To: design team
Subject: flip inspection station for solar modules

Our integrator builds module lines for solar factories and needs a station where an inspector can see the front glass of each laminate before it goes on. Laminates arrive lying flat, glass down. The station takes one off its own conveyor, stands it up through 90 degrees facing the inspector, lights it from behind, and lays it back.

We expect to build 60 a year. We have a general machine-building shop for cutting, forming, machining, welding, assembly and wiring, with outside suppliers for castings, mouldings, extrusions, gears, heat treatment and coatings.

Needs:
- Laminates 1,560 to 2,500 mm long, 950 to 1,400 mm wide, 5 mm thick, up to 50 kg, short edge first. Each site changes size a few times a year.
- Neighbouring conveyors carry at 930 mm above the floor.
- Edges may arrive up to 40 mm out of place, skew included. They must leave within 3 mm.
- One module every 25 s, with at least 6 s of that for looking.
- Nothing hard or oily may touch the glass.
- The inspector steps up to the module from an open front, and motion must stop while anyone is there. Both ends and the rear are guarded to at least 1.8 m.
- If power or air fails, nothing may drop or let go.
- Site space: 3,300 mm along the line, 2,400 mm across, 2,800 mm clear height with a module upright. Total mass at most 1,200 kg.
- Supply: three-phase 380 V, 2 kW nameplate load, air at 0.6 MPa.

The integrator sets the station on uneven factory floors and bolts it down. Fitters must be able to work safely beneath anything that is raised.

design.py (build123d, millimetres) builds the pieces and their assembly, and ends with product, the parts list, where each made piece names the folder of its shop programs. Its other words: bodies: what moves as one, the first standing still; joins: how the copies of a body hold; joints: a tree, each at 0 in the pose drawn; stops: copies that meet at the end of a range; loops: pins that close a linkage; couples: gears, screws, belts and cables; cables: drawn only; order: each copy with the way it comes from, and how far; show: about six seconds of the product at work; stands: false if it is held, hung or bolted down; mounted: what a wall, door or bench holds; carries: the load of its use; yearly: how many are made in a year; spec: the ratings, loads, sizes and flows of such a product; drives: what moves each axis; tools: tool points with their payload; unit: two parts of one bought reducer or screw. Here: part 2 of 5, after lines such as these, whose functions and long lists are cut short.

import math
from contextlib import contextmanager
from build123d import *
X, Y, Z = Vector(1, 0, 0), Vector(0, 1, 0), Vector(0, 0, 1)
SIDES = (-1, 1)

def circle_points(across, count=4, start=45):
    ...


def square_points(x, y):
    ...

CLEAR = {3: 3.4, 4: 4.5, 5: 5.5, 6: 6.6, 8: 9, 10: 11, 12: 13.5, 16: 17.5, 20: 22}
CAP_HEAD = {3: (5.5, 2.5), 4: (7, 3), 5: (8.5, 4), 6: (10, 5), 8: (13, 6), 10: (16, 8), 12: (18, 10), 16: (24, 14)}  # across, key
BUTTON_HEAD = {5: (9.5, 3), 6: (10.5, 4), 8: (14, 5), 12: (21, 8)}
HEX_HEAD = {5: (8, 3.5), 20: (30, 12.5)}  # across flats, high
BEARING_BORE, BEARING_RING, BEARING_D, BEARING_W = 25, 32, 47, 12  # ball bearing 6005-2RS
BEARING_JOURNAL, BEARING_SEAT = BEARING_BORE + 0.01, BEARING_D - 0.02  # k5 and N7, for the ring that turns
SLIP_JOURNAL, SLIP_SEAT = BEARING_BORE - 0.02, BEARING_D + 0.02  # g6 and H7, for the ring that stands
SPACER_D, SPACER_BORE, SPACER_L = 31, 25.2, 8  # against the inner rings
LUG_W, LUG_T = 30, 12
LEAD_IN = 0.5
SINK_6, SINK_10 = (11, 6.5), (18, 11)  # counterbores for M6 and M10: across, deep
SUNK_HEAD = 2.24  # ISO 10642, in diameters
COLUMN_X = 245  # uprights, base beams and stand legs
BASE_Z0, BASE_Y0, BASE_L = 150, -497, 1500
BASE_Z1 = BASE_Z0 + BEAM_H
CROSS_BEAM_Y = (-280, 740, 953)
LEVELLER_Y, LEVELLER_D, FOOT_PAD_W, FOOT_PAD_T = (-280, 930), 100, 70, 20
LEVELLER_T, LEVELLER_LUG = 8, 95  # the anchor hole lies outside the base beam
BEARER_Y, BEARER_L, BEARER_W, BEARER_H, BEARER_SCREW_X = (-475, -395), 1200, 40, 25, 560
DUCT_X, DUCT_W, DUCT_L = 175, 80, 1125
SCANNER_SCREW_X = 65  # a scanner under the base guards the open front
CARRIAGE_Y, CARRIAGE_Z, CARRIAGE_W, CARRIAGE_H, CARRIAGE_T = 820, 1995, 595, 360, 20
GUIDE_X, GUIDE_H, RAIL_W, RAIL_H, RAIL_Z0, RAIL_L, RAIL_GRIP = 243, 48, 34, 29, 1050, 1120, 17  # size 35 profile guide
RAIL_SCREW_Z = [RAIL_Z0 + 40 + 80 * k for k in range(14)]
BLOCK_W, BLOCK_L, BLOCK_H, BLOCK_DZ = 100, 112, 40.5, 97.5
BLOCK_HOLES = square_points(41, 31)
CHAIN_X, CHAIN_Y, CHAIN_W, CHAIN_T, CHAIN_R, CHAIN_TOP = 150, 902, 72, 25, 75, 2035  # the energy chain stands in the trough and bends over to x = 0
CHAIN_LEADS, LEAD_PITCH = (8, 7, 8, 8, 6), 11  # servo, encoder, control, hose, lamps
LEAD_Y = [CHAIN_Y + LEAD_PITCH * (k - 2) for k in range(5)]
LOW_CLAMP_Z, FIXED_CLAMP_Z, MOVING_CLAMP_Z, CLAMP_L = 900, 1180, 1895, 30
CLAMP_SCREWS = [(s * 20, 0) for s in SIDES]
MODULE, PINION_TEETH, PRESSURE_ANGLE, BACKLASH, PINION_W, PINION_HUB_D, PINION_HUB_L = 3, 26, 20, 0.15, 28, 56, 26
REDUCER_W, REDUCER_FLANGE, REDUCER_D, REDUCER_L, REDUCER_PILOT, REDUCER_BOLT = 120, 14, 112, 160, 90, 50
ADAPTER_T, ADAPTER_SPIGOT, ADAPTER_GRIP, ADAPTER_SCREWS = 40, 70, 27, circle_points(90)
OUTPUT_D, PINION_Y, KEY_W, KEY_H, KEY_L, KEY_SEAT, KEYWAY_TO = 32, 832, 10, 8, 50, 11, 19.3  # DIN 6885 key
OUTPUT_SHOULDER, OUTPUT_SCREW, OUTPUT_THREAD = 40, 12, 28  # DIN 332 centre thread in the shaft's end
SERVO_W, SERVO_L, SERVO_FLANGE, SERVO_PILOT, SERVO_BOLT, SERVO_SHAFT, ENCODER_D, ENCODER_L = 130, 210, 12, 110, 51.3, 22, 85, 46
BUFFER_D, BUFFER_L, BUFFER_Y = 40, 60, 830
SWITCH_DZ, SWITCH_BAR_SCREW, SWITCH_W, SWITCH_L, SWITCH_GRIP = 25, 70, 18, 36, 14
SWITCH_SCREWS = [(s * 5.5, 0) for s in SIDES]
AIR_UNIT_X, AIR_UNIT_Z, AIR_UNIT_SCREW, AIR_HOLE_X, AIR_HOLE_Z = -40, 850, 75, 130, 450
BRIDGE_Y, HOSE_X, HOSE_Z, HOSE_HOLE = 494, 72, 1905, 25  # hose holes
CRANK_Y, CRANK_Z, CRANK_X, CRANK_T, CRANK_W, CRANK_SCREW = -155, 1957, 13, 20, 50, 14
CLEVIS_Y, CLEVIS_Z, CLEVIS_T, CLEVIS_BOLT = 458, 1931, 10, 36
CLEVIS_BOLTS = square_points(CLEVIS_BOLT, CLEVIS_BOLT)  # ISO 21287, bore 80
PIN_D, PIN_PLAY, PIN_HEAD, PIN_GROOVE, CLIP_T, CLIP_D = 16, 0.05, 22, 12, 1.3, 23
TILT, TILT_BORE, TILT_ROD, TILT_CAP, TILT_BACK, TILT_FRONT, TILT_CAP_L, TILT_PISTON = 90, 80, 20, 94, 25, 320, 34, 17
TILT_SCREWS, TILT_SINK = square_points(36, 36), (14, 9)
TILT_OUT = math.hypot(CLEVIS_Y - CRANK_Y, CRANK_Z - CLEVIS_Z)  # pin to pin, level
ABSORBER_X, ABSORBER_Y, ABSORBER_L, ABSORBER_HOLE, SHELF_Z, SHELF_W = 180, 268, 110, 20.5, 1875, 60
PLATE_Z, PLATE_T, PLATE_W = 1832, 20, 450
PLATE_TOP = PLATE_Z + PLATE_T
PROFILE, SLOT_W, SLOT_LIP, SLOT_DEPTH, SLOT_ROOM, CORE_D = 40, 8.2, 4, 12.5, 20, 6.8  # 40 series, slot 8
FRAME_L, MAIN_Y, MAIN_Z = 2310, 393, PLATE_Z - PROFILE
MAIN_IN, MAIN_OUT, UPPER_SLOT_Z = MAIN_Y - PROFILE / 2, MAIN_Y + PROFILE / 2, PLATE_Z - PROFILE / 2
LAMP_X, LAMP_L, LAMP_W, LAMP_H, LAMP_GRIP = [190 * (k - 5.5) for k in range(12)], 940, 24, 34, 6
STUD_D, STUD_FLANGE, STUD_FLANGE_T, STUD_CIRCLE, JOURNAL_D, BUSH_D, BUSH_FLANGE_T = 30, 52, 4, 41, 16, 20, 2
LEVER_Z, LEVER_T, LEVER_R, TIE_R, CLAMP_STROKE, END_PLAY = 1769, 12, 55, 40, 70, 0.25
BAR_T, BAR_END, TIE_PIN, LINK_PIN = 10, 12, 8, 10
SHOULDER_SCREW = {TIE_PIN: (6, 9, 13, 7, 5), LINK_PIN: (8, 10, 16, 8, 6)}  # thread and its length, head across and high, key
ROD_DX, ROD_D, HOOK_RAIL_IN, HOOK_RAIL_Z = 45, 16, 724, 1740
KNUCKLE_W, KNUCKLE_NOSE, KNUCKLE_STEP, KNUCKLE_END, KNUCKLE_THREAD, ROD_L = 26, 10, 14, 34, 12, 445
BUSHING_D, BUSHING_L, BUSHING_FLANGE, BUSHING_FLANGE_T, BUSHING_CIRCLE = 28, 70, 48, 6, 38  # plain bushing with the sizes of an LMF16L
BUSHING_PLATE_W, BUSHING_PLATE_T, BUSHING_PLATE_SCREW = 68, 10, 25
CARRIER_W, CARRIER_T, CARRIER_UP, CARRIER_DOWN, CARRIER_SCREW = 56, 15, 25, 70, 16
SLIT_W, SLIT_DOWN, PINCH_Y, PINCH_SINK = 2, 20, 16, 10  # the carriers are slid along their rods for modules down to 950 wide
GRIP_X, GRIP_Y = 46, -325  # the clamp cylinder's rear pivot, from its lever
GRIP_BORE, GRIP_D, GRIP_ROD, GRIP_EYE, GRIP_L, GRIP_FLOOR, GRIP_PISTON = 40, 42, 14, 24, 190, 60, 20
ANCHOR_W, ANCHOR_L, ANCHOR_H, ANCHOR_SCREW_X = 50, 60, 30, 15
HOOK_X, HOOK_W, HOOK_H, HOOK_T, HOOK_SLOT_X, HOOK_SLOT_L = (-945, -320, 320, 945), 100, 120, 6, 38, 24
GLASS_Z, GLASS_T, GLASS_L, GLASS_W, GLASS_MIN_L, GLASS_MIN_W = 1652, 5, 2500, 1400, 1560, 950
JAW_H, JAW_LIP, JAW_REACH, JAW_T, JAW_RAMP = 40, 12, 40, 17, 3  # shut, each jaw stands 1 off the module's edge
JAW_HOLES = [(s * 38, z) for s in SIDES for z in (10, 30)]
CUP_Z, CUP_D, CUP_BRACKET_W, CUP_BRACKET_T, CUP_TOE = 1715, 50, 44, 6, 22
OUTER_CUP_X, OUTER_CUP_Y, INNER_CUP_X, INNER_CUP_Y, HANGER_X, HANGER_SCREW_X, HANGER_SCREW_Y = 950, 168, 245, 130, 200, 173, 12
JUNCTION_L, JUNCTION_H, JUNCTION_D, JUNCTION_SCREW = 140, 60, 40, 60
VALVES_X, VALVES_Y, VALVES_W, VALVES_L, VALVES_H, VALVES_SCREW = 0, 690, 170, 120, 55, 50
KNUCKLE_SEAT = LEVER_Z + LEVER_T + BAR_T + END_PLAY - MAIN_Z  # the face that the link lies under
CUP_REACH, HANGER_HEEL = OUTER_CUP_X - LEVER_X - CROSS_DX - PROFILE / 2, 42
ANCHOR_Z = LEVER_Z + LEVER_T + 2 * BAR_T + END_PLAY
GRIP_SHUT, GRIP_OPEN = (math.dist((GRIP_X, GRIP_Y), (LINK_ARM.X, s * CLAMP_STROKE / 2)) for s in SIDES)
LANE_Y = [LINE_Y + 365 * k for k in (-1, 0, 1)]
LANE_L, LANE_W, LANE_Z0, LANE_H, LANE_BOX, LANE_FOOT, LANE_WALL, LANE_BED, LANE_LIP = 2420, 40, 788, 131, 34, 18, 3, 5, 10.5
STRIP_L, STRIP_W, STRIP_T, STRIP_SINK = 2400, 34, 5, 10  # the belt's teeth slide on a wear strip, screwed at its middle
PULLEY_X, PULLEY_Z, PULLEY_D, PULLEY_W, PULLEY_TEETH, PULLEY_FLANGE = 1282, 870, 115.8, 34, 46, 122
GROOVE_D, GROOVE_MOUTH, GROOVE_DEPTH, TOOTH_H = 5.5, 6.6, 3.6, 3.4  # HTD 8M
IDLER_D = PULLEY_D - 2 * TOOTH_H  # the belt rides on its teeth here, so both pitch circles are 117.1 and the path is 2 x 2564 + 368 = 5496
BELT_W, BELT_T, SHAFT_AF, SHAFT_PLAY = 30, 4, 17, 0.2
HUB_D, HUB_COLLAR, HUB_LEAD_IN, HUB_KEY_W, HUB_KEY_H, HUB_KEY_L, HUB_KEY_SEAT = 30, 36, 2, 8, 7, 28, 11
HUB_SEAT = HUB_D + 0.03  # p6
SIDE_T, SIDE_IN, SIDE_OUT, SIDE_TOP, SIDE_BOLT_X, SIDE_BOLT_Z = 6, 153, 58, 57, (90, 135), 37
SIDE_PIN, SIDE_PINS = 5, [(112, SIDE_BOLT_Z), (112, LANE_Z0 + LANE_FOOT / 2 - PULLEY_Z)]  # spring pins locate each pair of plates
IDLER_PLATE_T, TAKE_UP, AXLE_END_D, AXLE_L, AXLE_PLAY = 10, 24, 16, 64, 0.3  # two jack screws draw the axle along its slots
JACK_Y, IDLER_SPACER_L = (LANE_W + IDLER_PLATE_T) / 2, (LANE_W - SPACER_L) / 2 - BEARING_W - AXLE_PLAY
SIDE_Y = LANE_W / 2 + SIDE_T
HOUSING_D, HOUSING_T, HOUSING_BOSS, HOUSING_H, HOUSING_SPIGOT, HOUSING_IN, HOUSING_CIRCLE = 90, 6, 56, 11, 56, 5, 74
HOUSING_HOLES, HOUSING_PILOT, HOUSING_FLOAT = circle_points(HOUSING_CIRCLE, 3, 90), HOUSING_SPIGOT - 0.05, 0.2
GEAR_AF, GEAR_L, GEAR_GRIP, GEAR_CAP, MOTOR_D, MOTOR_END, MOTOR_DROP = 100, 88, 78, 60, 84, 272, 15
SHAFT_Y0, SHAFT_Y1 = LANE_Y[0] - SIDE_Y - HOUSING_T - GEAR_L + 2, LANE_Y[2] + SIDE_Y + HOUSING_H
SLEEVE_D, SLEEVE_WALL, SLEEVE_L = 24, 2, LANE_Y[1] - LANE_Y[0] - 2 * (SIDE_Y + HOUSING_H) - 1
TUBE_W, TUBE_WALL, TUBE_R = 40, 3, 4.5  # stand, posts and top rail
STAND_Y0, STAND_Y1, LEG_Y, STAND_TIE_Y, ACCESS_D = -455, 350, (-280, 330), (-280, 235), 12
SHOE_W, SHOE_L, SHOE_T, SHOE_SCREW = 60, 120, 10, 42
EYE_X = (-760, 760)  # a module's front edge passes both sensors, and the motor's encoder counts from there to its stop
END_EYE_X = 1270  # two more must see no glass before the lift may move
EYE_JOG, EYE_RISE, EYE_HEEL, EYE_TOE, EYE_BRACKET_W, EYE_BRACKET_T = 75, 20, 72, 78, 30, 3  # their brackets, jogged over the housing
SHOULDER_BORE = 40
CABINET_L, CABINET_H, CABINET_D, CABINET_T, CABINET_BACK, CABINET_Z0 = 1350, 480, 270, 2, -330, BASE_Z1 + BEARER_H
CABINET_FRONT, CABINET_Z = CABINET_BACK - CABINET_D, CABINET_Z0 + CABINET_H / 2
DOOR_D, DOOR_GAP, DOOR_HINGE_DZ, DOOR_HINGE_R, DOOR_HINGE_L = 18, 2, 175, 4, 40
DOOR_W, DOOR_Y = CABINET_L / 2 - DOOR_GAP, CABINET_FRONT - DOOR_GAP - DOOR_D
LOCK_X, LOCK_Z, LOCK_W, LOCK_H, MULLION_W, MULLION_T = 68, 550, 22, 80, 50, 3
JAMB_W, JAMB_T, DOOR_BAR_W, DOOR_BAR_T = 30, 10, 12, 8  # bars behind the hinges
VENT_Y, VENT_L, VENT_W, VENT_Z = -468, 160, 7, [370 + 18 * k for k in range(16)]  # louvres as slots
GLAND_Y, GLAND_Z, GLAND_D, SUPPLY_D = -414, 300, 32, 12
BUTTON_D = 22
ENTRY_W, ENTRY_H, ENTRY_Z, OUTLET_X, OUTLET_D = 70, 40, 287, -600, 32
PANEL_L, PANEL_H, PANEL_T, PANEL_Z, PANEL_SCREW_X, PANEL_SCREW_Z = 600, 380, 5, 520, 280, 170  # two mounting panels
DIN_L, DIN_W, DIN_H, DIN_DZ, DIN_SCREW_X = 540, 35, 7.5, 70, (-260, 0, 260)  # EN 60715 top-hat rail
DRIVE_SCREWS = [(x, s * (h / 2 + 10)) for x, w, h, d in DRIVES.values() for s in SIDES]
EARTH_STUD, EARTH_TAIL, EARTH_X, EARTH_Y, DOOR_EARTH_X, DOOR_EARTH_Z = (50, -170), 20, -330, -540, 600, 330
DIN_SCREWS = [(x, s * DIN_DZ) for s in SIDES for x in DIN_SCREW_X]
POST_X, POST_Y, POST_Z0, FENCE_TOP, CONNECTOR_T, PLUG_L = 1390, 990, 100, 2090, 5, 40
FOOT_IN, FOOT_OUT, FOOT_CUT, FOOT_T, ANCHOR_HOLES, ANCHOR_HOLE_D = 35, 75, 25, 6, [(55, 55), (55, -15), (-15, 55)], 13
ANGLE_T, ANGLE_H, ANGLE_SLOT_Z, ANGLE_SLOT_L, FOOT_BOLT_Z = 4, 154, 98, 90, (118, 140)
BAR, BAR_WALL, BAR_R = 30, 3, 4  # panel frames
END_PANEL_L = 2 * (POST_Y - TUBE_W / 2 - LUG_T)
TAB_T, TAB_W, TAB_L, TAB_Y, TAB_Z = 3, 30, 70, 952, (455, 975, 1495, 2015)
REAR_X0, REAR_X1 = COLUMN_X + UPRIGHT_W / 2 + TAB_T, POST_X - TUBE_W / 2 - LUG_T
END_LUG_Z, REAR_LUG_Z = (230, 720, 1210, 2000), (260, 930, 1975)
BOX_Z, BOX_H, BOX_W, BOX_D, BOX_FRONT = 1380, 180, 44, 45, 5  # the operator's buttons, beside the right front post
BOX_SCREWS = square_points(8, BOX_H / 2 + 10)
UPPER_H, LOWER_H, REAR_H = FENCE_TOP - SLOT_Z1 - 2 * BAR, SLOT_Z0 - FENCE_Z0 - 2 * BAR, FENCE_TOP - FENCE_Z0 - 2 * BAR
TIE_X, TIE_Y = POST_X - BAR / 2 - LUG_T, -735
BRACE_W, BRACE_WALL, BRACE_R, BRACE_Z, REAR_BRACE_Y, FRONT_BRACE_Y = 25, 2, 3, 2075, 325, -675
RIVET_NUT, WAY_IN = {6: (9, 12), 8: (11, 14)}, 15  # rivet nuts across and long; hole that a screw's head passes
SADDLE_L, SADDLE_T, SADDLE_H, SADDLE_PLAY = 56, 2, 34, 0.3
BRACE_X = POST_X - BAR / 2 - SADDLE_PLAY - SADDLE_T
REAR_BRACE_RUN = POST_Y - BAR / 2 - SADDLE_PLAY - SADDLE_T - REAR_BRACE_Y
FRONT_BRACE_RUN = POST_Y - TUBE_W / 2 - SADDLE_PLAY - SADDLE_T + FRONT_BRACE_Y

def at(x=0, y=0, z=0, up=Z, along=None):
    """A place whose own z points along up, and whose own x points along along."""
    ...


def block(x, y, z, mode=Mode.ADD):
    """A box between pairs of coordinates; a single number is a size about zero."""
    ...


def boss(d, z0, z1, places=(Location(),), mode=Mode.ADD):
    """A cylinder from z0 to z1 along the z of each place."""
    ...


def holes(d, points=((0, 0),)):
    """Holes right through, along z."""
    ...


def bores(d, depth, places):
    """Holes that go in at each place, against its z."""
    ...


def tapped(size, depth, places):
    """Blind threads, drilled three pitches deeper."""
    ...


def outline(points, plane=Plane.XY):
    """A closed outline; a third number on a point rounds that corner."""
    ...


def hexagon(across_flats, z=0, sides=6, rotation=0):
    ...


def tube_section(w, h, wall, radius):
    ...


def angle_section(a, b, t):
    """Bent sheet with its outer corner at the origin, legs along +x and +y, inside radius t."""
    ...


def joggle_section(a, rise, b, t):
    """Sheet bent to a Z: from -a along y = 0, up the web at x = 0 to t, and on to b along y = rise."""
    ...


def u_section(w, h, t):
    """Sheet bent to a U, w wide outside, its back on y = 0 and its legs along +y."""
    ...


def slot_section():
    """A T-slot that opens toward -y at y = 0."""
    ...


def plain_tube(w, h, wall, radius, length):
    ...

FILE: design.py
def make_rod_knuckle():
    """The link's pin is on z, the rod's axis along +y."""
    half = KNUCKLE_W / 2
    with BuildPart() as part:
        block(KNUCKLE_W, (-KNUCKLE_NOSE, KNUCKLE_END), KNUCKLE_W)
        block(KNUCKLE_W, (-KNUCKLE_NOSE, KNUCKLE_STEP), (-half, KNUCKLE_SEAT), Mode.SUBTRACT)
        holes(8)
        tapped(8, KNUCKLE_THREAD, [at(0, KNUCKLE_END, 0, Y)])
    return part.part


def make_bushing_plate():
    with BuildPart() as part:
        with BuildSketch():
            RectangleRounded(BUSHING_PLATE_W, 2 * PROFILE, 3)
        extrude(amount=BUSHING_PLATE_T)
        holes(BUSHING_D + 0.3)
        holes(4, circle_points(BUSHING_CIRCLE, start=0))
        holes(CLEAR[6], square_points(BUSHING_PLATE_SCREW, PROFILE / 2))
    return part.part


def make_rail_carrier():
    with BuildPart() as part:
        block(CARRIER_W, (-CARRIER_DOWN, CARRIER_UP), (0, CARRIER_T))
        holes(ROD_D + 0.03)
        holes(CLEAR[6], [(s * CARRIER_SCREW, HOOK_RAIL_Z - MAIN_Z) for s in SIDES])
        block(SLIT_W, (-SLIT_DOWN, CARRIER_UP), (0, CARRIER_T), Mode.SUBTRACT)
        for d, depth in ((6, CARRIER_W), (CLEAR[6], CARRIER_W / 2), (SINK_6[0], PINCH_SINK)):
            bores(d, depth, [at(CARRIER_W / 2, PINCH_Y, CARRIER_T / 2, X)])
    return part.part


def make_cylinder_anchor():
    """The clamp cylinder's pin is on z, under the block."""
    back = -MAIN_IN - GRIP_Y
    with BuildPart() as part:
        block(ANCHOR_W, (back, back + ANCHOR_L), (0, ANCHOR_H))
        tapped(8, 15, [at(up=-Z)])
        bores(CLEAR[6], ANCHOR_L, [at(s * ANCHOR_SCREW_X, back, UPPER_SLOT_Z - ANCHOR_Z, -Y) for s in SIDES])
    return part.part


def make_hook_plate():
    with BuildPart() as part:
        with BuildSketch():
            RectangleRounded(HOOK_W, HOOK_H, 2, align=(Align.CENTER, Align.MIN))
            with Locations(*((k * HOOK_SLOT_X, HOOK_H - PROFILE / 2) for k in (-1, 0, 1))):
                SlotOverall(HOOK_SLOT_L, CLEAR[6], rotation=90, mode=Mode.SUBTRACT)
        extrude(amount=HOOK_T)
        holes(CLEAR[5], JAW_HOLES)
    return part.part


def make_hook_jaw():
    with BuildPart() as part:
        block(HOOK_W, (0, JAW_H), (0, JAW_REACH))
        block(HOOK_W, (JAW_LIP, JAW_H), (JAW_T, JAW_REACH), Mode.SUBTRACT)
        chamfer(part.edges().group_by(Axis.Z)[-1].filter_by(Axis.X), JAW_RAMP)
        tapped(5, 11.5, [at(x, y, 0, -Z) for x, y in JAW_HOLES])
    return part.part


def make_cup_bracket():
    with BuildPart() as part:
        extrude(angle_section(CUP_REACH + CUP_TOE, PLATE_Z - CUP_Z, CUP_BRACKET_T), CUP_BRACKET_W / 2, both=True)
        bores(16.5, CUP_BRACKET_T, [at(CUP_REACH, 0, 0, -Y)])
        bores(CLEAR[6], CUP_BRACKET_T, [at(0, UPPER_SLOT_Z - CUP_Z, s * HANGER_SCREW_Y, -X) for s in SIDES])
    return part.part


def make_cup_hanger():
    """y runs down from the centre plate."""
    reach, drop = INNER_CUP_X - HANGER_X, PLATE_Z - CUP_Z
    with BuildPart() as part:
        extrude(joggle_section(HANGER_HEEL, drop, reach + CUP_TOE, CUP_BRACKET_T), CUP_BRACKET_W / 2, both=True)
        bores(16.5, CUP_BRACKET_T, [at(reach, drop, 0, Y)])
        bores(CLEAR[6], CUP_BRACKET_T, [at(HANGER_SCREW_X - HANGER_X, 0, s * HANGER_SCREW_Y, -Y) for s in SIDES])
    return part.part


# ---------------------------------------------------------------- conveyor

def make_stand_leg():
    return plain_tube(TUBE_W, TUBE_W, TUBE_WALL, TUBE_R, LANE_Z0 - TUBE_W - BASE_Z1 - SHOE_T)


def make_stand_rail():
    with BuildPart() as part:
        extrude(tube_section(TUBE_W, TUBE_W, TUBE_WALL, TUBE_R), STAND_Y1 - STAND_Y0)
        below = [at(0, -TUBE_W / 2, STAND_Y1 - y, -Y) for y in LANE_Y]
        bores(CLEAR[6], TUBE_W, below)
        bores(ACCESS_D, TUBE_WALL, below)
    return part.part


def make_stand_tie():
    return plain_tube(TUBE_W, TUBE_W, TUBE_WALL, TUBE_R, 2 * COLUMN_X - TUBE_W)


def make_stand_shoe():
    with BuildPart() as part:
        block(SHOE_W, SHOE_L, (0, SHOE_T))
        holes(CLEAR[10], [(0, s * SHOE_SCREW) for s in SIDES])
    return part.part


def lane_section():
    """A box that carries the wear strip, a web at the back, and a slotted foot on which the belt returns."""
    half, top, slot, upward = LANE_W / 2, LANE_H + LANE_LIP, slot_section(), (Align.CENTER, Align.MIN)
    with BuildSketch() as sketch:
        Polygon((-half, 0), (half, 0), (half, top), (-half, top), (-half, LANE_H - LANE_BOX), (half - 4, LANE_H - LANE_BOX),
                (half - 4, LANE_FOOT), (-half, LANE_FOOT), align=None)
        with Locations((0, LANE_H)):  # lips hold the strip down, and keep the belt in its lane while the module is squared
            Rectangle(STRIP_W + 0.5, STRIP_T + 0.3, align=upward, mode=Mode.SUBTRACT)
            Rectangle(BELT_W + 1, LANE_LIP, align=upward, mode=Mode.SUBTRACT)
        with Locations((0, LANE_H - LANE_BOX + LANE_WALL)):
            RectangleRounded(LANE_W - 2 * LANE_WALL, LANE_BOX - LANE_WALL - LANE_BED, 1, align=upward, mode=Mode.SUBTRACT)
        with Locations(*((s * 15, LANE_FOOT / 2) for s in SIDES)):
            Rectangle(4, LANE_FOOT - 2 * LANE_WALL, mode=Mode.SUBTRACT)
        add(slot, mode=Mode.SUBTRACT)
    return sketch.sketch


def make_lane_beam():
    bolts = [s * (PULLEY_X - x) for s in SIDES for x in SIDE_BOLT_X]
    with BuildPart() as part:
        extrude(lane_section(), LANE_L / 2, both=True)
        for d, depth, places in ((CLEAR[6], LANE_W, bolts), (3, LANE_WALL, [x + dx for x in EYE_X for dx, _ in SWITCH_SCREWS])):
            bores(d, depth, [at(LANE_W / 2, PULLEY_Z + SIDE_BOLT_Z - LANE_Z0, x, X) for x in places])
        bores(SIDE_PIN, LANE_W, [at(LANE_W / 2, PULLEY_Z + z - LANE_Z0, s * (PULLEY_X - x), X) for s in SIDES for x, z in SIDE_PINS])
        bores(4, LANE_BED, [at(0, LANE_H, 0, Y)])
    return part.part


def make_wear_strip():
    with BuildPart() as part:
        block(STRIP_L, STRIP_W, (-STRIP_T, 0))
        CounterSinkHole(CLEAR[4] / 2, STRIP_SINK / 2, counter_sink_angle=90)
    return part.part


def make_drive_plate():
    bottom = LANE_Z0 - PULLEY_Z
    with BuildPart() as part:
        extrude(outline([(-SIDE_OUT, bottom, 4), (SIDE_IN, bottom, 4), (SIDE_IN, SIDE_TOP, 4), (-SIDE_OUT, SIDE_TOP, SIDE_TOP)]), SIDE_T / 2, both=True)
        holes(HOUSING_SPIGOT)
        holes(6, HOUSING_HOLES)
        holes(SIDE_PIN, SIDE_PINS)
        holes(CLEAR[6], [(x, SIDE_BOLT_Z) for x in SIDE_BOLT_X])
    return part.part


def make_idler_plate():
    bottom = LANE_Z0 - PULLEY_Z
    with BuildPart() as part:
        extrude(outline([(SIDE_OUT, bottom, 4), (-SIDE_IN, bottom, 4), (-SIDE_IN, SIDE_TOP, 4), (SIDE_OUT, SIDE_TOP, SIDE_TOP - 5)]), IDLER_PLATE_T / 2, both=True)
        with BuildSketch():
            SlotCenterToCenter(TAKE_UP, AXLE_END_D + AXLE_PLAY)
        extrude(amount=IDLER_PLATE_T, both=True, mode=Mode.SUBTRACT)
        bores(CLEAR[5], SIDE_OUT, [at(SIDE_OUT, up=X)])
        holes(SIDE_PIN, [(-x, z) for x, z in SIDE_PINS])
        holes(CLEAR[6], [(-x, SIDE_BOLT_Z) for x in SIDE_BOLT_X])
    return part.part


def make_pulley_hub():
    """The pulley is pressed on from -z, over a key toward +y."""
    r, seat, end, face, mouth = BEARING_JOURNAL / 2, SIDE_Y - HOUSING_IN, SIDE_Y + HOUSING_H, PULLEY_W / 2, SHAFT_AF / 2 + HUB_LEAD_IN
    press, key = HUB_SEAT / 2, Rot(0, 0, 90) * make_hub_key()
    journal = [(SHAFT_AF / 2, end - HUB_LEAD_IN), (mouth, end), (r - LEAD_IN, end), (r, end - LEAD_IN), (r, seat)]
    middle = [(SPACER_D / 2, seat), (SPACER_D / 2, seat - 1), (HUB_COLLAR / 2, seat - 1), (HUB_COLLAR / 2, face), (press, face), (press, LEAD_IN - seat), (press - LEAD_IN, -seat)]
    with BuildPart() as part:
        revolve(outline(journal + middle + [(x, -z) for x, z in journal[::-1]], Plane.XZ), Axis.Z)
        extrude(hexagon(SHAFT_AF + SHAFT_PLAY), end, both=True, mode=Mode.SUBTRACT)
        add(key, mode=Mode.SUBTRACT)
    return part.part


def make_bearing_housing():
    """The flange lies on the side plate at z = 0."""
    r, spigot, floor = SLIP_SEAT / 2, HOUSING_PILOT / 2, BEARING_W - HOUSING_IN + HOUSING_FLOAT
    with BuildPart() as part:
        revolve(outline([(r + LEAD_IN, -HOUSING_IN), (spigot - LEAD_IN, -HOUSING_IN), (spigot, LEAD_IN - HOUSING_IN), (spigot, 0), (HOUSING_D / 2, 0), (HOUSING_D / 2, HOUSING_T),
                         (HOUSING_BOSS / 2, HOUSING_T), (HOUSING_BOSS / 2, HOUSING_H - 1), (HOUSING_BOSS / 2 - 1, HOUSING_H), (SHOULDER_BORE / 2, HOUSING_H),
                         (SHOULDER_BORE / 2, floor), (r, floor), (r, LEAD_IN - HOUSING_IN)], Plane.XZ), Axis.Z)
        holes(CLEAR[6], HOUSING_HOLES)
    return part.part


def make_drive_shaft():
    length = SHAFT_Y1 - SHAFT_Y0
    with BuildPart() as part:
        extrude(hexagon(SHAFT_AF), length)
        tapped(8, 20, [at(up=-Z), at(0, 0, length)])
    return part.part


def make_shaft_sleeve():
    with BuildPart() as part:
        boss(SLEEVE_D, 0, SLEEVE_L)
        holes(SLEEVE_D - 2 * SLEEVE_WALL)
    return part.part


def make_idler_pulley():
    r, face = BEARING_SEAT / 2, PULLEY_W / 2
    half = [(SHOULDER_BORE / 2, SPACER_L / 2), (r, SPACER_L / 2), (r, face - LEAD_IN), (r + LEAD_IN, face), (IDLER_D / 2 - LEAD_IN, face), (IDLER_D / 2, face - LEAD_IN)]
    with BuildPart() as part:
        revolve(outline(half + [(x, -z) for x, z in half[::-1]], Plane.XZ), Axis.Z)
    return part.part


def make_idler_axle():
    """Bearings and spacers slide on from +z, up to the collar."""
    r, pin, end, plate, collar = SLIP_JOURNAL / 2, AXLE_END_D / 2, AXLE_L / 2, LANE_W / 2, -SPACER_L / 2 - BEARING_W
    step = plate - AXLE_PLAY
    with BuildPart() as part:
        revolve(outline([(0, end), (pin - LEAD_IN, end), (pin, end - LEAD_IN), (pin, step), (r - LEAD_IN, step), (r, step - LEAD_IN), (r, collar), (SPACER_D / 2, collar),
                         (SPACER_D / 2, -plate), (pin, -plate), (pin, LEAD_IN - end), (pin - LEAD_IN, -end), (0, -end)], Plane.XZ), Axis.Z)
        bores(5, AXLE_END_D, [at(pin, 0, s * JACK_Y, X) for s in SIDES])
    return part.part


def make_idler_spacer():
    return make_ring(SPACER_BORE, SPACER_D, IDLER_SPACER_L)


def make_sensor_bracket():
    """x runs from the jog toward the lane's end."""
    sensor = END_EYE_X - PULLEY_X + EYE_JOG
    with BuildPart() as part:
        extrude(joggle_section(EYE_HEEL, EYE_RISE, EYE_TOE, EYE_BRACKET_T), EYE_BRACKET_W / 2, both=True)
        bores(CLEAR[6], EYE_BRACKET_T, [at(EYE_JOG - x, up=-Y) for x in SIDE_BOLT_X])
        bores(3, EYE_BRACKET_T, [at(sensor + x, EYE_RISE, up=Y) for x, _ in SWITCH_SCREWS])
    return part.part


# ---------------------------------------------------------------- cabinet

def make_cabinet_shell():
    """Back and both ends in one sheet, seen from behind: the vented left end is at +x, and y runs from the back to the doors."""
    half = CABINET_L / 2
    with BuildPart() as part:
        extrude(u_section(CABINET_L, CABINET_D, CABINET_T), CABINET_H / 2 - CABINET_T, both=True)
        with BuildSketch(Plane.YZ.offset(half)):
            with Locations(*((CABINET_BACK - VENT_Y, z - CABINET_Z) for z in VENT_Z)):
                SlotOverall(VENT_L, VENT_W)
        extrude(amount=-CABINET_T, mode=Mode.SUBTRACT)
        bores(GLAND_D + 0.5, CABINET_T, [at(half, CABINET_BACK - GLAND_Y, GLAND_Z - CABINET_Z, X)])
        bores(OUTLET_D, CABINET_T, [at(-OUTLET_X, 0, ENTRY_Z - CABINET_Z, -Y)])
        with BuildSketch(Plane.XZ):
            with Locations((-DUCT_X, ENTRY_Z - CABINET_Z)):
                RectangleRounded(ENTRY_W, ENTRY_H, 5)
        extrude(amount=-CABINET_T, mode=Mode.SUBTRACT)
    return part.part


def cabinet_plan():
    half = CABINET_L / 2
    return outline([(-half, -CABINET_D), (half, -CABINET_D), (half, 0, 2 * CABINET_T), (-half, 0, 2 * CABINET_T)])


def make_cabinet_roof():
    with BuildPart() as part:
        extrude(cabinet_plan(), CABINET_T)
    return part.part


def make_cabinet_floor():
    with BuildPart() as part:
        extrude(cabinet_plan(), CABINET_T)
        holes(CLEAR[8], [(s * BEARER_SCREW_X, y - CABINET_BACK) for s in SIDES for y in BEARER_Y])
    return part.part


def make_cabinet_mullion():
    with BuildPart() as part:
        block(MULLION_W, CABINET_H - 2 * CABINET_T, (-MULLION_T, 0))
    return part.part


def make_cabinet_jamb():
    with BuildPart() as part:
        block(JAMB_T, (0, JAMB_W), CABINET_H - 2 * CABINET_T)
    return part.part


def make_door_bar():
    with BuildPart() as part:
        block(DOOR_BAR_T, (0, DOOR_BAR_W), CABINET_H - 10)
    return part.part


def door(side):
    """A pan with its face on y = 0 and its rim toward +y; the hinges are on the given side."""
    flat_w, flat_h = DOOR_W - 4 * CABINET_T - 1, CABINET_H - 4 * CABINET_T - 1
    with BuildPart() as part:
        extrude(u_section(DOOR_W, DOOR_D, CABINET_T), flat_h / 2, both=True)
        extrude(Rot(0, 90, 0) * u_section(CABINET_H, DOOR_D, CABINET_T), flat_w / 2, both=True)
        with BuildSketch(Plane.XZ):
            with Locations((side * (LOCK_X - DOOR_GAP - DOOR_W / 2), LOCK_Z - CABINET_Z)):
                RectangleRounded(LOCK_W - 4, LOCK_H - 6, 2)
        extrude(amount=-CABINET_T, mode=Mode.SUBTRACT)
    return part.part


def make_left_door():
    return door(-1)


def make_right_door():
    return door(1)


def mounting_panel(threads):
    with BuildPart() as part:
        with BuildSketch():
            RectangleRounded(PANEL_L, PANEL_H, 5)
        extrude(amount=-PANEL_T)
        holes(CLEAR[8], square_points(PANEL_SCREW_X, PANEL_SCREW_Z))
        holes(5, threads + [EARTH_STUD])
    return part.part


def make_drive_panel():
    return mounting_panel(DRIVE_SCREWS)


def make_control_panel():
    return mounting_panel(DIN_SCREWS)


# ---------------------------------------------------------------- fence

def post(side, end):
    """Rivet nuts for the foot sit in the outer walls. The panels' screws pass those and bear on the inner ones."""
    half = TUBE_W / 2
    with BuildPart() as part:
        extrude(tube_section(TUBE_W, TUBE_W, TUBE_WALL, TUBE_R), FENCE_TOP - CONNECTOR_T - POST_Z0)
        for out, foot, lugs in zip((X * side, Y * end), FOOT_BOLT_Z, (REAR_LUG_Z if end > 0 else (), END_LUG_Z)):
            bores(RIVET_NUT[8][0], TUBE_WALL, [at(*out * half + Z * (foot - POST_Z0), out)])
            for z in lugs:
                place = [at(*out * half + Z * (z - POST_Z0), out)]
                bores(CLEAR[8], TUBE_W, place)
                bores(WAY_IN, TUBE_WALL, place)
        if (side, end) == (1, -1):
            bores(3, TUBE_WALL, [at(half, y, BOX_Z + z - POST_Z0, X) for y, z in BOX_SCREWS])
    return part.part


def make_front_left_post():
    return post(-1, -1)


def make_front_right_post():
    return post(1, -1)


def make_rear_left_post():
    return post(-1, 1)


def make_rear_right_post():
    return post(1, 1)


def make_fence_foot():
    with BuildPart() as part:
        extrude(outline([(FOOT_CUT, -FOOT_IN), (FOOT_OUT, -FOOT_IN, 6), (FOOT_OUT, FOOT_OUT, 6), (-FOOT_IN, FOOT_OUT, 6), (-FOOT_IN, FOOT_CUT)]), FOOT_T)
        holes(ANCHOR_HOLE_D, ANCHOR_HOLES)
    return part.part


def make_foot_angle():
    leg, middle = TUBE_W + ANGLE_T, TUBE_W / 2 + ANGLE_T
    with BuildPart() as part:
        extrude(angle_section(leg, leg, ANGLE_T), ANGLE_H)
        with BuildSketch(Plane.XZ, Plane.YZ):
            with Locations((middle, ANGLE_SLOT_Z)):
                SlotOverall(ANGLE_SLOT_L, CLEAR[8], rotation=90)
        extrude(amount=ANGLE_T, both=True, mode=Mode.SUBTRACT)
    return part.part


def make_front_top_rail():
    with BuildPart() as part:
        extrude(tube_section(TUBE_W, TUBE_W, TUBE_WALL, TUBE_R), POST_X - TUBE_W / 2 - 2 * CONNECTOR_T, both=True)
        bores(RIVET_NUT[6][0], TUBE_WALL, [at(0, TUBE_W / 2, s * (BRACE_X - FRONT_BRACE_RUN), Y) for s in SIDES])
    return part.part


def panel_rail(length, saddles=()):
    with BuildPart() as part:
        extrude(tube_section(BAR, BAR, BAR_WALL, BAR_R), length / 2, both=True)
        if saddles:
            bores(RIVET_NUT[6][0], BAR_WALL, [at(0, BAR / 2, z, Y) for z in saddles])
    return part.part


def make_end_rail():
    return panel_rail(END_PANEL_L)


def make_end_foot_rail():
    with BuildPart() as part:
        extrude(tube_section(BAR, BAR, BAR_WALL, BAR_R), END_PANEL_L / 2, both=True)
        for d, depth in ((CLEAR[8], BAR), (WAY_IN, BAR_WALL)):
            bores(d, depth, [at(BAR / 2, 0, TIE_Y, X)])
    return part.part


def make_end_top_rail():
    return panel_rail(END_PANEL_L, (REAR_BRACE_Y, FRONT_BRACE_Y))


def make_rear_rail():
    return panel_rail(REAR_X1 - REAR_X0, (BRACE_X - REAR_BRACE_RUN - (REAR_X0 + REAR_X1) / 2,))


def make_upper_stile():
    return plain_tube(BAR, BAR, BAR_WALL, BAR_R, UPPER_H)


def make_lower_stile():
    return plain_tube(BAR, BAR, BAR_WALL, BAR_R, LOWER_H)


def make_rear_stile():
    return plain_tube(BAR, BAR, BAR_WALL, BAR_R, REAR_H)


def make_low_tie():
    return plain_tube(TUBE_W, BAR, BAR_WALL, BAR_R, 2 * TIE_X)


def make_weld_lug():
    with BuildPart() as part:
        block(LUG_W, LUG_W, (0, LUG_T))
        holes(8)
    return part.part


def make_fence_tab():
    back = POST_Y + BAR / 2 - TAB_Y
    with BuildPart() as part:
        block((back - TAB_L, back), TAB_W, TAB_T)
        holes(CLEAR[6])
    return part.part


def brace(run):
    """Mitred 45 degrees at both ends, the long side toward +x."""
    half = run / math.sqrt(2)
    with BuildPart() as part:
        extrude(tube_section(BRACE_W, BRACE_W, BRACE_WALL, BRACE_R), half + BRACE_W, both=True)
        for s in SIDES:
            split(bisect_by=Plane((0, 0, s * half), z_dir=(1, 0, -s)))
    return part.part


def make_rear_brace():
    return brace(REAR_BRACE_RUN)


def make_front_brace():
    return brace(FRONT_BRACE_RUN)


def saddle(over):
    with BuildPart() as part:
        extrude(u_section(over + 2 * (SADDLE_PLAY + SADDLE_T), SADDLE_H, SADDLE_T), SADDLE_L / 2, both=True)
        bores(CLEAR[6], SADDLE_T, [at(up=-Y)])
    return part.part


def make_narrow_saddle():
    return saddle(BAR)


def make_wide_saddle():
    return saddle(TUBE_W)

# ---------------------------------------------------------------- bought: fasteners and bearings

def make_screw(kind, size, length):
    """Cap (ISO 4762), Button (ISO 7380), Countersunk (ISO 10642) or Set (ISO 4026) screw."""
    r = size / 2
    shank = [(0, -length), (r - 0.6, -length), (r, 0.6 - length), (r, 0)]
    if kind == "Cap":
        (head, key), top = CAP_HEAD[size], size
        shank += [(head / 2, 0), (head / 2, 0.9 * top), (0.45 * head, top)]
    elif kind == "Button":
        (head, key), top = BUTTON_HEAD[size], 0.55 * size
        shank += [(head / 2, 0), (head / 2, 0.15 * top), (0.4 * head, 0.65 * top), (0.23 * head, top)]
    elif kind == "Countersunk":
        key, top = 0.6 * size, 0
        shank[-1:] = [(r, r - SUNK_HEAD * r), (SUNK_HEAD * r, 0)]
    else:
        key, top = r, 0
    with BuildPart() as part:
        revolve(outline(shank + [(0, top)], Plane.XZ), Axis.Z)
        extrude(hexagon(key, top), -0.55 * (top or size), mode=Mode.SUBTRACT)
    return part.part


def make_hex_screw(size, length):
    across_flats, height = HEX_HEAD[size]
    with BuildPart() as part:
        boss(size, -length, 0)
        chamfer(part.edges().group_by(Axis.Z)[0], 0.6)
        extrude(hexagon(across_flats), height)
    return part.part


def make_spring_pin(length):
    with BuildPart() as part:  # as fitted, and without its slit
        boss(SIDE_PIN + 0.04, -length / 2, length / 2)
        chamfer(part.edges().filter_by(GeomType.CIRCLE), LEAD_IN)
        holes(SIDE_PIN - 2)
    return part.part


def make_nut(size, across_flats, height):
    with BuildPart() as part:
        extrude(hexagon(across_flats), height)
        holes(size)
    return part.part


def make_stud():
    with BuildPart() as part:
        boss(8, -25, 0)
    return part.part


def make_rivet_nut(size):
    across, length = RIVET_NUT[size]
    with BuildPart() as part:  # small head and the bulge behind the wall
        boss(across, -length, 0)
        holes(size)
    return part.part


def make_slot_nut():
    """Lies under the lips of a slot whose face is z = 0, along x."""
    half = [(3.9, -2), (3.9, -SLOT_LIP), (8, -SLOT_LIP), (8, -7.5), (5, -10.5)]
    with BuildPart() as part:
        extrude(outline(half + [(-y, z) for y, z in half[::-1]], Plane.YZ), 10, both=True)
        holes(6)
    return part.part


def make_shoulder_screw(d, shoulder):
    """The end of its shoulder is at z = 0."""
    size, length, head, high, key = SHOULDER_SCREW[d]
    seat = shoulder + END_PLAY
    with BuildPart() as part:
        boss(size, -length, 0)
        boss(d - 0.03, 0, seat)
        boss(head, seat, seat + high)
        extrude(hexagon(key, seat + high), -high / 2, mode=Mode.SUBTRACT)
    return part.part


def make_ring(bore, outside, width):
    with BuildPart() as part:
        boss(outside, 0, width)
        if bore:
            holes(bore)
    return part.part


def make_e_clip():
    with BuildPart() as part:
        boss(CLIP_D, 0, CLIP_T)
        holes(PIN_GROOVE)
        block((0, CLIP_D), 0.85 * PIN_GROOVE, (0, CLIP_T), Mode.SUBTRACT)
    return part.part


def make_key(width=KEY_W, height=KEY_H, length=KEY_L, seat=KEY_SEAT):
    with BuildPart() as part:
        with BuildSketch(Plane.YZ.offset(seat)):
            SlotOverall(length, width, rotation=90)
        extrude(amount=height)
    return part.part


def make_hub_key():
    return make_key(HUB_KEY_W, HUB_KEY_H, HUB_KEY_L, HUB_KEY_SEAT)


def make_lever_bush():
    with BuildPart() as part:
        boss(BUSH_D + 0.02, 0, LEVER_T - BUSH_FLANGE_T)
        boss(BUSH_D + 4, -BUSH_FLANGE_T, 0)
        holes(JOURNAL_D)
    return part.part


def make_rod_bushing():
    with BuildPart() as part:
        boss(BUSHING_FLANGE, 0, BUSHING_FLANGE_T)
        boss(BUSHING_D, BUSHING_FLANGE_T - BUSHING_L, 0)
        holes(ROD_D + 0.04)
        holes(CLEAR[4], circle_points(BUSHING_CIRCLE, start=0))
    return part.part


def make_levelling_foot():
    """The spindle swivels in it, so the lug stays on its anchor while the base is levelled."""
    with BuildPart() as part:
        with BuildSketch():
            Circle(LEVELLER_D / 2)
            with Locations((LEVELLER_LUG / 2, 0)):
                SlotCenterToCenter(LEVELLER_LUG, 40)
        extrude(amount=LEVELLER_T)
        revolve(outline([(10.03, LEVELLER_T), (28, LEVELLER_T), (16, 22), (10.03, 22)], Plane.XZ), Axis.Z)
        holes(ANCHOR_HOLE_D, [(LEVELLER_LUG, 0)])
    return part.part


def make_levelling_spindle():
    with BuildPart() as part:
        boss(20, LEVELLER_T, BASE_Z0 + 15)
        extrude(hexagon(24, 24), 12)
    return part.part


def make_buffer():
    with BuildPart() as part:
        boss(BUFFER_D, 0, BUFFER_L)
        boss(10, -10, 0)
    return part.part


# ---------------------------------------------------------------- bought: guides and drives

def rail_section(play):
    """Size 35 rail on y = 0, with a race in each flank."""
    w, h = RAIL_W / 2 + play, RAIL_H + play
    half = [(w, 0), (w, 11), (w - 4, 15), (w - 4, 18), (w, 22), (w, h)]
    return outline(half + [(-x, y) for x, y in half[::-1]])


def make_guide_rail():
    places = [at(0, RAIL_H, z - RAIL_Z0, Y) for z in RAIL_SCREW_Z]
    with BuildPart() as part:
        extrude(rail_section(0), RAIL_L)
        bores(CLEAR[8], RAIL_H, places)
        bores(14, RAIL_H - RAIL_GRIP, places)
    return part.part


def make_guide_block():
    with BuildPart() as part:
        block(70, (GUIDE_H - BLOCK_H, GUIDE_H - 1), BLOCK_L)
        block(BLOCK_W, (GUIDE_H - 18, GUIDE_H), 82)
        extrude(rail_section(0.03), BLOCK_L, both=True, mode=Mode.SUBTRACT)
        bores(10, 18, [at(x, GUIDE_H, z, Y) for x, z in BLOCK_HOLES])
    return part.part


def make_reducer_case():
    """The output flange lies on z = 0; the motor adapter goes on at +z."""
    top = REDUCER_L - ADAPTER_T
    with BuildPart() as part:
        with BuildSketch():
            RectangleRounded(REDUCER_W, REDUCER_W, 8)
        extrude(amount=REDUCER_FLANGE)
        holes(CLEAR[8], square_points(REDUCER_BOLT, REDUCER_BOLT))
        boss(REDUCER_PILOT - 0.04, -10, 0)
        boss(REDUCER_D, REDUCER_FLANGE, top)
        boss(ADAPTER_SPIGOT - 0.04, top, top + 4)
        holes(OUTPUT_SHOULDER + 0.1)
        bores(44.1, 70, [at(0, 0, REDUCER_L)])
        bores(6, 16, [at(x, y, top) for x, y in ADAPTER_SCREWS])
    return part.part


def make_motor_adapter():
    """The motor lies on z = 0."""
    with BuildPart() as part:
        with BuildSketch():
            RectangleRounded(SERVO_W, SERVO_W, 10)
        extrude(amount=-ADAPTER_T)
        holes(48)
        bores(ADAPTER_SPIGOT, 5, [at(0, 0, -ADAPTER_T, -Z)])
        bores(SERVO_PILOT + 0.04, 6, [at()])
        bores(10, SERVO_W / 2, [at(SERVO_W / 2, 0, -22, X)])  # way for the key to the clamp hub
        bores(8, 20, [at(x, y) for x, y in square_points(SERVO_BOLT, SERVO_BOLT)])
        holes(CLEAR[6], ADAPTER_SCREWS)
        bores(SINK_6[0], ADAPTER_T - ADAPTER_GRIP, [at(x, y) for x, y in ADAPTER_SCREWS])
    return part.part


def make_reducer_output():
    shoulder, seat = CARRIAGE_Y - PINION_Y, PINION_HUB_L + PINION_W
    key = Pos(0, 0, shoulder - seat / 2) * make_key()
    with BuildPart() as part:
        boss(OUTPUT_SHOULDER, shoulder, REDUCER_L - 70)
        boss(OUTPUT_D, shoulder - seat + 0.5, shoulder)
        bores(OUTPUT_SCREW, OUTPUT_THREAD, [at(0, 0, shoulder - seat, -Z)])
        add(key, mode=Mode.SUBTRACT)
    return part.part


def make_reducer_input():
    with BuildPart() as part:
        boss(44, -69.9, -10)
        bores(SERVO_SHAFT, 45, [at(0, 0, -10)])
    return part.part


def make_servo_motor():
    half = SERVO_W / 2
    with BuildPart() as part:
        with BuildSketch():
            RectangleRounded(SERVO_W, SERVO_W, 10)
        extrude(amount=SERVO_L)
        with BuildSketch(Plane.XY.offset(SERVO_FLANGE)):
            with Locations(*square_points(half, half)):
                RectangleRounded(44, 44, 8)
        extrude(amount=SERVO_L, mode=Mode.SUBTRACT)
        holes(CLEAR[8], square_points(SERVO_BOLT, SERVO_BOLT))
        boss(SERVO_PILOT, -5, 0)
        boss(ENCODER_D, SERVO_L, SERVO_L + ENCODER_L)
        chamfer(part.edges().group_by(Axis.Z)[-1], 4)
        block(56, (half, half + 14), (25, 115))  # terminal box
        boss(22, 0, ENCODER_D / 2 + 10, [at(0, 0, SERVO_L + 22, Y)])  # encoder socket
        boss(SERVO_SHAFT + 0.1, -5, SERVO_L, mode=Mode.SUBTRACT)
        boss(71, 29.9, 150.1, mode=Mode.SUBTRACT)
    return part.part


def make_encoder_plug():
    with BuildPart() as part:
        boss(32, 0, 24)
        chamfer(part.edges().group_by(Axis.Z)[-1], 3)
        bores(22, 10, [at(up=-Z)])
    return part.part


def make_servo_rotor():
    with BuildPart() as part:
        boss(SERVO_SHAFT, -55, SERVO_L - 5)
        boss(70, 30, 150)
    return part.part


def make_gear_motor():
    """The hollow shaft is on z, the motor lies along +x."""
    motor = [at(0, -MOTOR_DROP, GEAR_L / 2, X)]
    with BuildPart() as part:
        extrude(hexagon(GEAR_AF, sides=8, rotation=22.5), GEAR_L)
        boss(MOTOR_D - 14, 30, 75, motor)
        block((70, 130), (-MOTOR_DROP - GEAR_L / 2, GEAR_L / 2 - MOTOR_DROP), (0, GEAR_L))
        boss(MOTOR_D, 130, MOTOR_END - 45, motor)
        boss(MOTOR_D + 3, MOTOR_END - 45, MOTOR_END, motor)  # fan cowl
        block((145, 205), (-MOTOR_DROP - 68, -MOTOR_DROP), (GEAR_L / 2 - 25, GEAR_L / 2 + 25))  # terminal box
        holes(35.1)
        bores(HOUSING_BOSS + 0.1, HOUSING_H - HOUSING_T + 1, [at(up=-Z)])
        holes(CLEAR[6], HOUSING_HOLES)
        bores(SINK_6[0], GEAR_L - GEAR_GRIP, [at(x, y, GEAR_L) for x, y in HOUSING_HOLES])
    return part.part


def make_gear_motor_sleeve():
    with BuildPart() as part:
        boss(35, HOUSING_H - HOUSING_T, GEAR_L + 3)
        boss(GEAR_CAP, GEAR_L + 0.2, GEAR_L + 3)
        extrude(hexagon(SHAFT_AF + 0.1), GEAR_L - 2, mode=Mode.SUBTRACT)
        holes(8.5)
    return part.part


def make_drive_pulley():
    """Its keyway is toward +y."""
    r, centre, teeth = PULLEY_D / 2, PULLEY_D / 2 - GROOVE_DEPTH + GROOVE_D / 2, PULLEY_W / 2 - 1
    flare = outline([(centre, -GROOVE_D / 2), (r, -GROOVE_MOUTH / 2), (r, GROOVE_MOUTH / 2), (centre, GROOVE_D / 2)])
    with BuildPart() as part:
        with BuildSketch():  # the grooves' rounded tips are straight
            Circle(r)
            with PolarLocations(centre, PULLEY_TEETH):
                Circle(GROOVE_D / 2, mode=Mode.SUBTRACT)
            with PolarLocations(0, PULLEY_TEETH):
                add(flare, mode=Mode.SUBTRACT)
        extrude(amount=teeth, both=True)
        boss(PULLEY_FLANGE, teeth, PULLEY_W / 2, [at(up=Z * s) for s in SIDES])
        holes(HUB_D)
        block(HUB_KEY_W, (0, HUB_KEY_SEAT + HUB_KEY_H + 0.3), PULLEY_W, Mode.SUBTRACT)
    return part.part


def make_belt():
    with BuildPart() as part:  # the teeth are one layer, left out where they lie in the drive pulley
        with BuildSketch():
            SlotCenterToCenter(2 * PULLEY_X, PULLEY_D + 2 * BELT_T)
            SlotCenterToCenter(2 * PULLEY_X, IDLER_D, mode=Mode.SUBTRACT)
            with Locations((-PULLEY_X, 0)):
                Circle(PULLEY_D / 2, mode=Mode.SUBTRACT)
        extrude(amount=BELT_W / 2, both=True)
    return part.part


# ---------------------------------------------------------------- bought: air

def make_clevis():
    """The pin lies on x, the plate toward -z."""
    back = CLEVIS_Y - BRIDGE_Y
    with BuildPart() as part:
        block(2 * (CRANK_X + CRANK_T), 34, (back, 0))
        boss(34, -CRANK_X - CRANK_T, CRANK_X + CRANK_T, [at(up=X)])
        block(2 * CRANK_X, 40, (back, 20), Mode.SUBTRACT)
        block(TILT_CAP, TILT_CAP, (back, back + CLEVIS_T))
        holes(CLEAR[10], CLEVIS_BOLTS)
        boss(PIN_D, -40, 40, [at(up=X)], Mode.SUBTRACT)
    return part.part


def tilt_cap_section(z):
    with BuildSketch(Plane.XY.offset(z)) as sketch:
        RectangleRounded(TILT_CAP, TILT_CAP, 8)
    return sketch.sketch


def cap_screw_holes(z, up):
    places = [at(x, y, z, up) for x, y in TILT_SCREWS]
    bores(CLEAR[8], TILT_CAP_L, places)
    bores(*TILT_SINK, places)


def make_tilt_rear_cap():
    """All parts of the tilt cylinder have the clevis pin on x and the rod along +z."""
    with BuildPart() as part:
        extrude(tilt_cap_section(TILT_BACK), TILT_CAP_L)
        block(2 * CRANK_X - 0.4, 34, (0, TILT_BACK))
        boss(34, 0.2 - CRANK_X, CRANK_X - 0.2, [at(up=X)])
        boss(PIN_D, -20, 20, [at(up=X)], Mode.SUBTRACT)
        boss(26, 0, TILT_CAP / 2 + 12, [at(0, 0, TILT_BACK + TILT_CAP_L / 2, -X)])  # end lock
        cap_screw_holes(TILT_BACK, -Z)
    return part.part


def make_tilt_barrel():
    with BuildPart() as part:
        with BuildSketch(Plane.XY.offset(TILT_BACK + TILT_CAP_L)):
            RectangleRounded(TILT_CAP - 2, TILT_CAP - 2, 12)
            with Locations(*square_points(22, TILT_CAP / 2 - 1)):
                Rectangle(6, 9, mode=Mode.SUBTRACT)  # grooves for the reed switches
            Circle(TILT_BORE / 2, mode=Mode.SUBTRACT)
        extrude(amount=TILT_FRONT - TILT_BACK - 2 * TILT_CAP_L)
        bores(8, TILT_FRONT, [at(x, y, TILT_FRONT) for x, y in TILT_SCREWS])
    return part.part


def make_tilt_front_cap():
    with BuildPart() as part:
        extrude(tilt_cap_section(TILT_FRONT), -TILT_CAP_L)
        boss(45, TILT_FRONT, TILT_FRONT + 8)
        bores(TILT_ROD + 0.1, TILT_CAP_L + 8, [at(0, 0, TILT_FRONT + 8)])
        cap_screw_holes(TILT_FRONT, Z)
    return part.part


def make_tilt_rod():
    piston, eye = TILT_FRONT - TILT_CAP_L, [at(0, 0, TILT_OUT, X)]
    with BuildPart() as part:
        boss(TILT_BORE - 0.1, piston - TILT_PISTON, piston)
        boss(TILT_ROD, piston, TILT_OUT - 12)
        extrude(hexagon(24, TILT_OUT - 72), 32)
        boss(44, 0.2 - CRANK_X, CRANK_X - 0.2, eye)
        boss(PIN_D, -20, 20, eye, Mode.SUBTRACT)
    return part.part


def make_clamp_barrel():
    """The rear pin is on z, the rod along +x."""
    axis = [at(up=X)]
    with BuildPart() as part:
        boss(GRIP_D, GRIP_EYE, GRIP_L, axis)
        boss(32, GRIP_L, GRIP_L + 20, axis)
        block((0, GRIP_EYE), 22, BAR_T)
        boss(22, -BAR_T / 2, BAR_T / 2)
        holes(LINK_PIN + 0.02)
        boss(18, 0, 32, [at(GRIP_FLOOR - 15)])  # end lock
        boss(GRIP_BORE, GRIP_FLOOR, GRIP_FLOOR + GRIP_PISTON + GRIP_OPEN - GRIP_SHUT, axis, Mode.SUBTRACT)
        boss(GRIP_ROD + 0.1, GRIP_FLOOR, GRIP_L + 20, axis, Mode.SUBTRACT)
    return part.part


def make_clamp_piston():
    axis = [at(up=X)]
    with BuildPart() as part:
        boss(GRIP_BORE - 0.1, GRIP_FLOOR, GRIP_FLOOR + GRIP_PISTON, axis)
        boss(GRIP_ROD, GRIP_FLOOR, GRIP_SHUT - 30, axis)
        block((GRIP_SHUT - 35, GRIP_SHUT), 14, BAR_T)
        boss(20, -BAR_T / 2, BAR_T / 2, [at(GRIP_SHUT)])
        holes(LINK_PIN + 0.02, [(GRIP_SHUT, 0)])
    return part.part


def make_shock_absorber():
    """Its lower lock nut lies under z = 0; the plunger is drawn pushed in."""
    tip = PLATE_TOP - SHELF_Z
    with BuildPart() as part:
        boss(20, -12, tip + ABSORBER_L)
        extrude(hexagon(26), -8)
        boss(16, tip, -12)
    return part.part


def make_suction_cup():
    """A cup on a sprung stem; its lower lock nut lies under z = 0."""
    lip = GLASS_Z + GLASS_T - CUP_Z
    with BuildPart() as part:
        revolve(outline([(0, lip + 6), (4, lip + 6), (CUP_D / 2 - 3, lip), (CUP_D / 2, lip), (CUP_D / 2, lip + 2), (10, lip + 12), (10, lip + 20), (5, lip + 20), (5, -6),
                         (8, -6), (8, 34), (6.5, 34), (6.5, 49), (0, 49)], Plane.XZ), Axis.Z)
        extrude(hexagon(22), -6)
        holes(4)
    return part.part


def make_valve_terminal():
    with BuildPart() as part:
        block(VALVES_W, VALVES_L, (0, 8))
        block(VALVES_W, VALVES_L - 40, (8, 40))
        with Locations(*((x, 0) for x in (-60, -30, 0, 30, 60))):
            block(24, VALVES_L - 50, (40, VALVES_H))
        holes(CLEAR[6], [(0, s * VALVES_SCREW) for s in SIDES])
    return part.part


def make_air_unit():
    with BuildPart() as part:
        block(2 * AIR_UNIT_SCREW + 20, 40, (0, 3))
        block(120, 50, (3, 63))
        boss(44, -130, 0, [at(0, 0, 33, Y)])  # bowl
        boss(34, 0, 70, [at(x, 0, 33, Y) for x in (0, 40)])  # regulator and dump valve
        boss(40, 63, 78)  # gauge
        boss(20, 0, 68, [at(0, 0, 33, X)])  # push-in inlet for 12 mm tube
        bores(12, 20, [at(68, 0, 33, X)])
        holes(CLEAR[5], [(s * AIR_UNIT_SCREW, 0) for s in SIDES])
    return part.part


# ---------------------------------------------------------------- bought: electrics and fittings

def make_lamp():
    """The back is at z = 0, the light goes toward +z."""
    with BuildPart() as part:
        block(LAMP_W, LAMP_L, (0, LAMP_H))
        fillet(part.edges().filter_by(Axis.Y).group_by(Axis.Z)[-1], 10)
        holes(CLEAR[6], [(0, s * MAIN_Y) for s in SIDES])
        bores(SINK_6[0], LAMP_H - LAMP_GRIP, [at(0, s * MAIN_Y, LAMP_H) for s in SIDES])
    return part.part


def make_sensor(span):
    with BuildPart() as part:
        block(SWITCH_W, span, (0, SWITCH_W))
        holes(CLEAR[3], SWITCH_SCREWS)
        bores(6, SWITCH_W - SWITCH_GRIP, [at(x, y, SWITCH_W) for x, y in SWITCH_SCREWS])
    return part.part


def make_junction_box():
    with BuildPart() as part:
        block(JUNCTION_L, (15 - JUNCTION_H, 15), (0, 6))
        block(JUNCTION_L - 40, (15 - JUNCTION_H, 15), (6, JUNCTION_D))
        holes(CLEAR[6], [(s * JUNCTION_SCREW, 0) for s in SIDES])
    return part.part


def make_cable_duct():
    screws = [at(0, DUCT_W / 2, CABINET_BACK - y, Y) for y in CROSS_BEAM_Y[:2]]
    with BuildPart() as part:
        extrude(tube_section(DUCT_W, DUCT_W, 2, 3), -DUCT_L)
        bores(CLEAR[6], DUCT_W, screws)
        bores(16, 2, screws)
    return part.part


def make_drive_unit(w, h, d):
    with BuildPart() as part:
        block(w, h + 40, (0, 3))
        block(w, h, (3, d))
        block(w - 24, (h / 2 - 50, h / 2 - 15), (d - 2, d), Mode.SUBTRACT)
        block(w - 24, (10 - h / 2, 35 - h / 2), (d, d + 10))  # plug
        holes(CLEAR[5], [(0, s * (h / 2 + 10)) for s in SIDES])
    return part.part


def make_din_rail():
    half = [(13.5, 0), (13.5, DIN_H - 1), (DIN_W / 2, DIN_H - 1), (DIN_W / 2, DIN_H), (12.5, DIN_H), (12.5, 1)]
    with BuildPart() as part:
        extrude(outline(half + [(-y, z) for y, z in half[::-1]], Plane.YZ), DIN_L / 2, both=True)
        holes(CLEAR[5], [(x, 0) for x in DIN_SCREW_X])
    return part.part


def make_din_device(w, h, d):
    with BuildPart() as part:
        block(w, h, (4, 0.7 * d))
        block(w, 0.55 * h, (0.7 * d, d))
        block(w, DIN_W, (DIN_H - 1, DIN_H), Mode.SUBTRACT)
        block(w, DIN_W - 5, (4, DIN_H), Mode.SUBTRACT)
    return part.part


def make_operator_box():
    """Reject, pass, reset and stop buttons look along -x; the flange lies on the post."""
    buttons = [at(-BOX_FRONT, y, BOX_W / 2, -X) for y in (-66, -26, 14, 62)]
    with BuildPart() as part:
        block(30, BOX_H + 40, (0, 3))
        block((-BOX_FRONT, BOX_D - BOX_FRONT), BOX_H, (0, BOX_W))
        boss(BUTTON_D, 0, 8, buttons)
        boss(32, 8, 20, buttons[-1:])
        holes(CLEAR[3], BOX_SCREWS)
    return part.part


def make_area_scanner():
    """Its back is on z = 0, and it scans round z through the cone."""
    with BuildPart() as part:
        block(2 * SCANNER_SCREW_X + 20, 60, (0, 4))
        block(106, 102, (4, 46))
        revolve(outline([(0, 46), (32, 46), (42, 78), (42, 84), (0, 84)], Plane.XZ), Axis.Z)
        holes(CLEAR[6], [(s * SCANNER_SCREW_X, 0) for s in SIDES])
    return part.part


def make_cable_clamp(foot):
    """Stands on the face at y = foot, and grips the leads of the energy chain."""
    with BuildPart() as part:
        block(2 * CLAMP_SCREWS[1][0] + 16, CLAMP_L, (0, 4))
        block(CHAIN_T, CLAMP_L, (0, abs(CHAIN_Y - foot) + CHAIN_W / 2))
        for d, y in zip(CHAIN_LEADS, LEAD_Y):
            bores(d, CLAMP_L, [at(0, CLAMP_L / 2, abs(y - foot), Y)])
        holes(CLEAR[6], CLAMP_SCREWS)
    return part.part
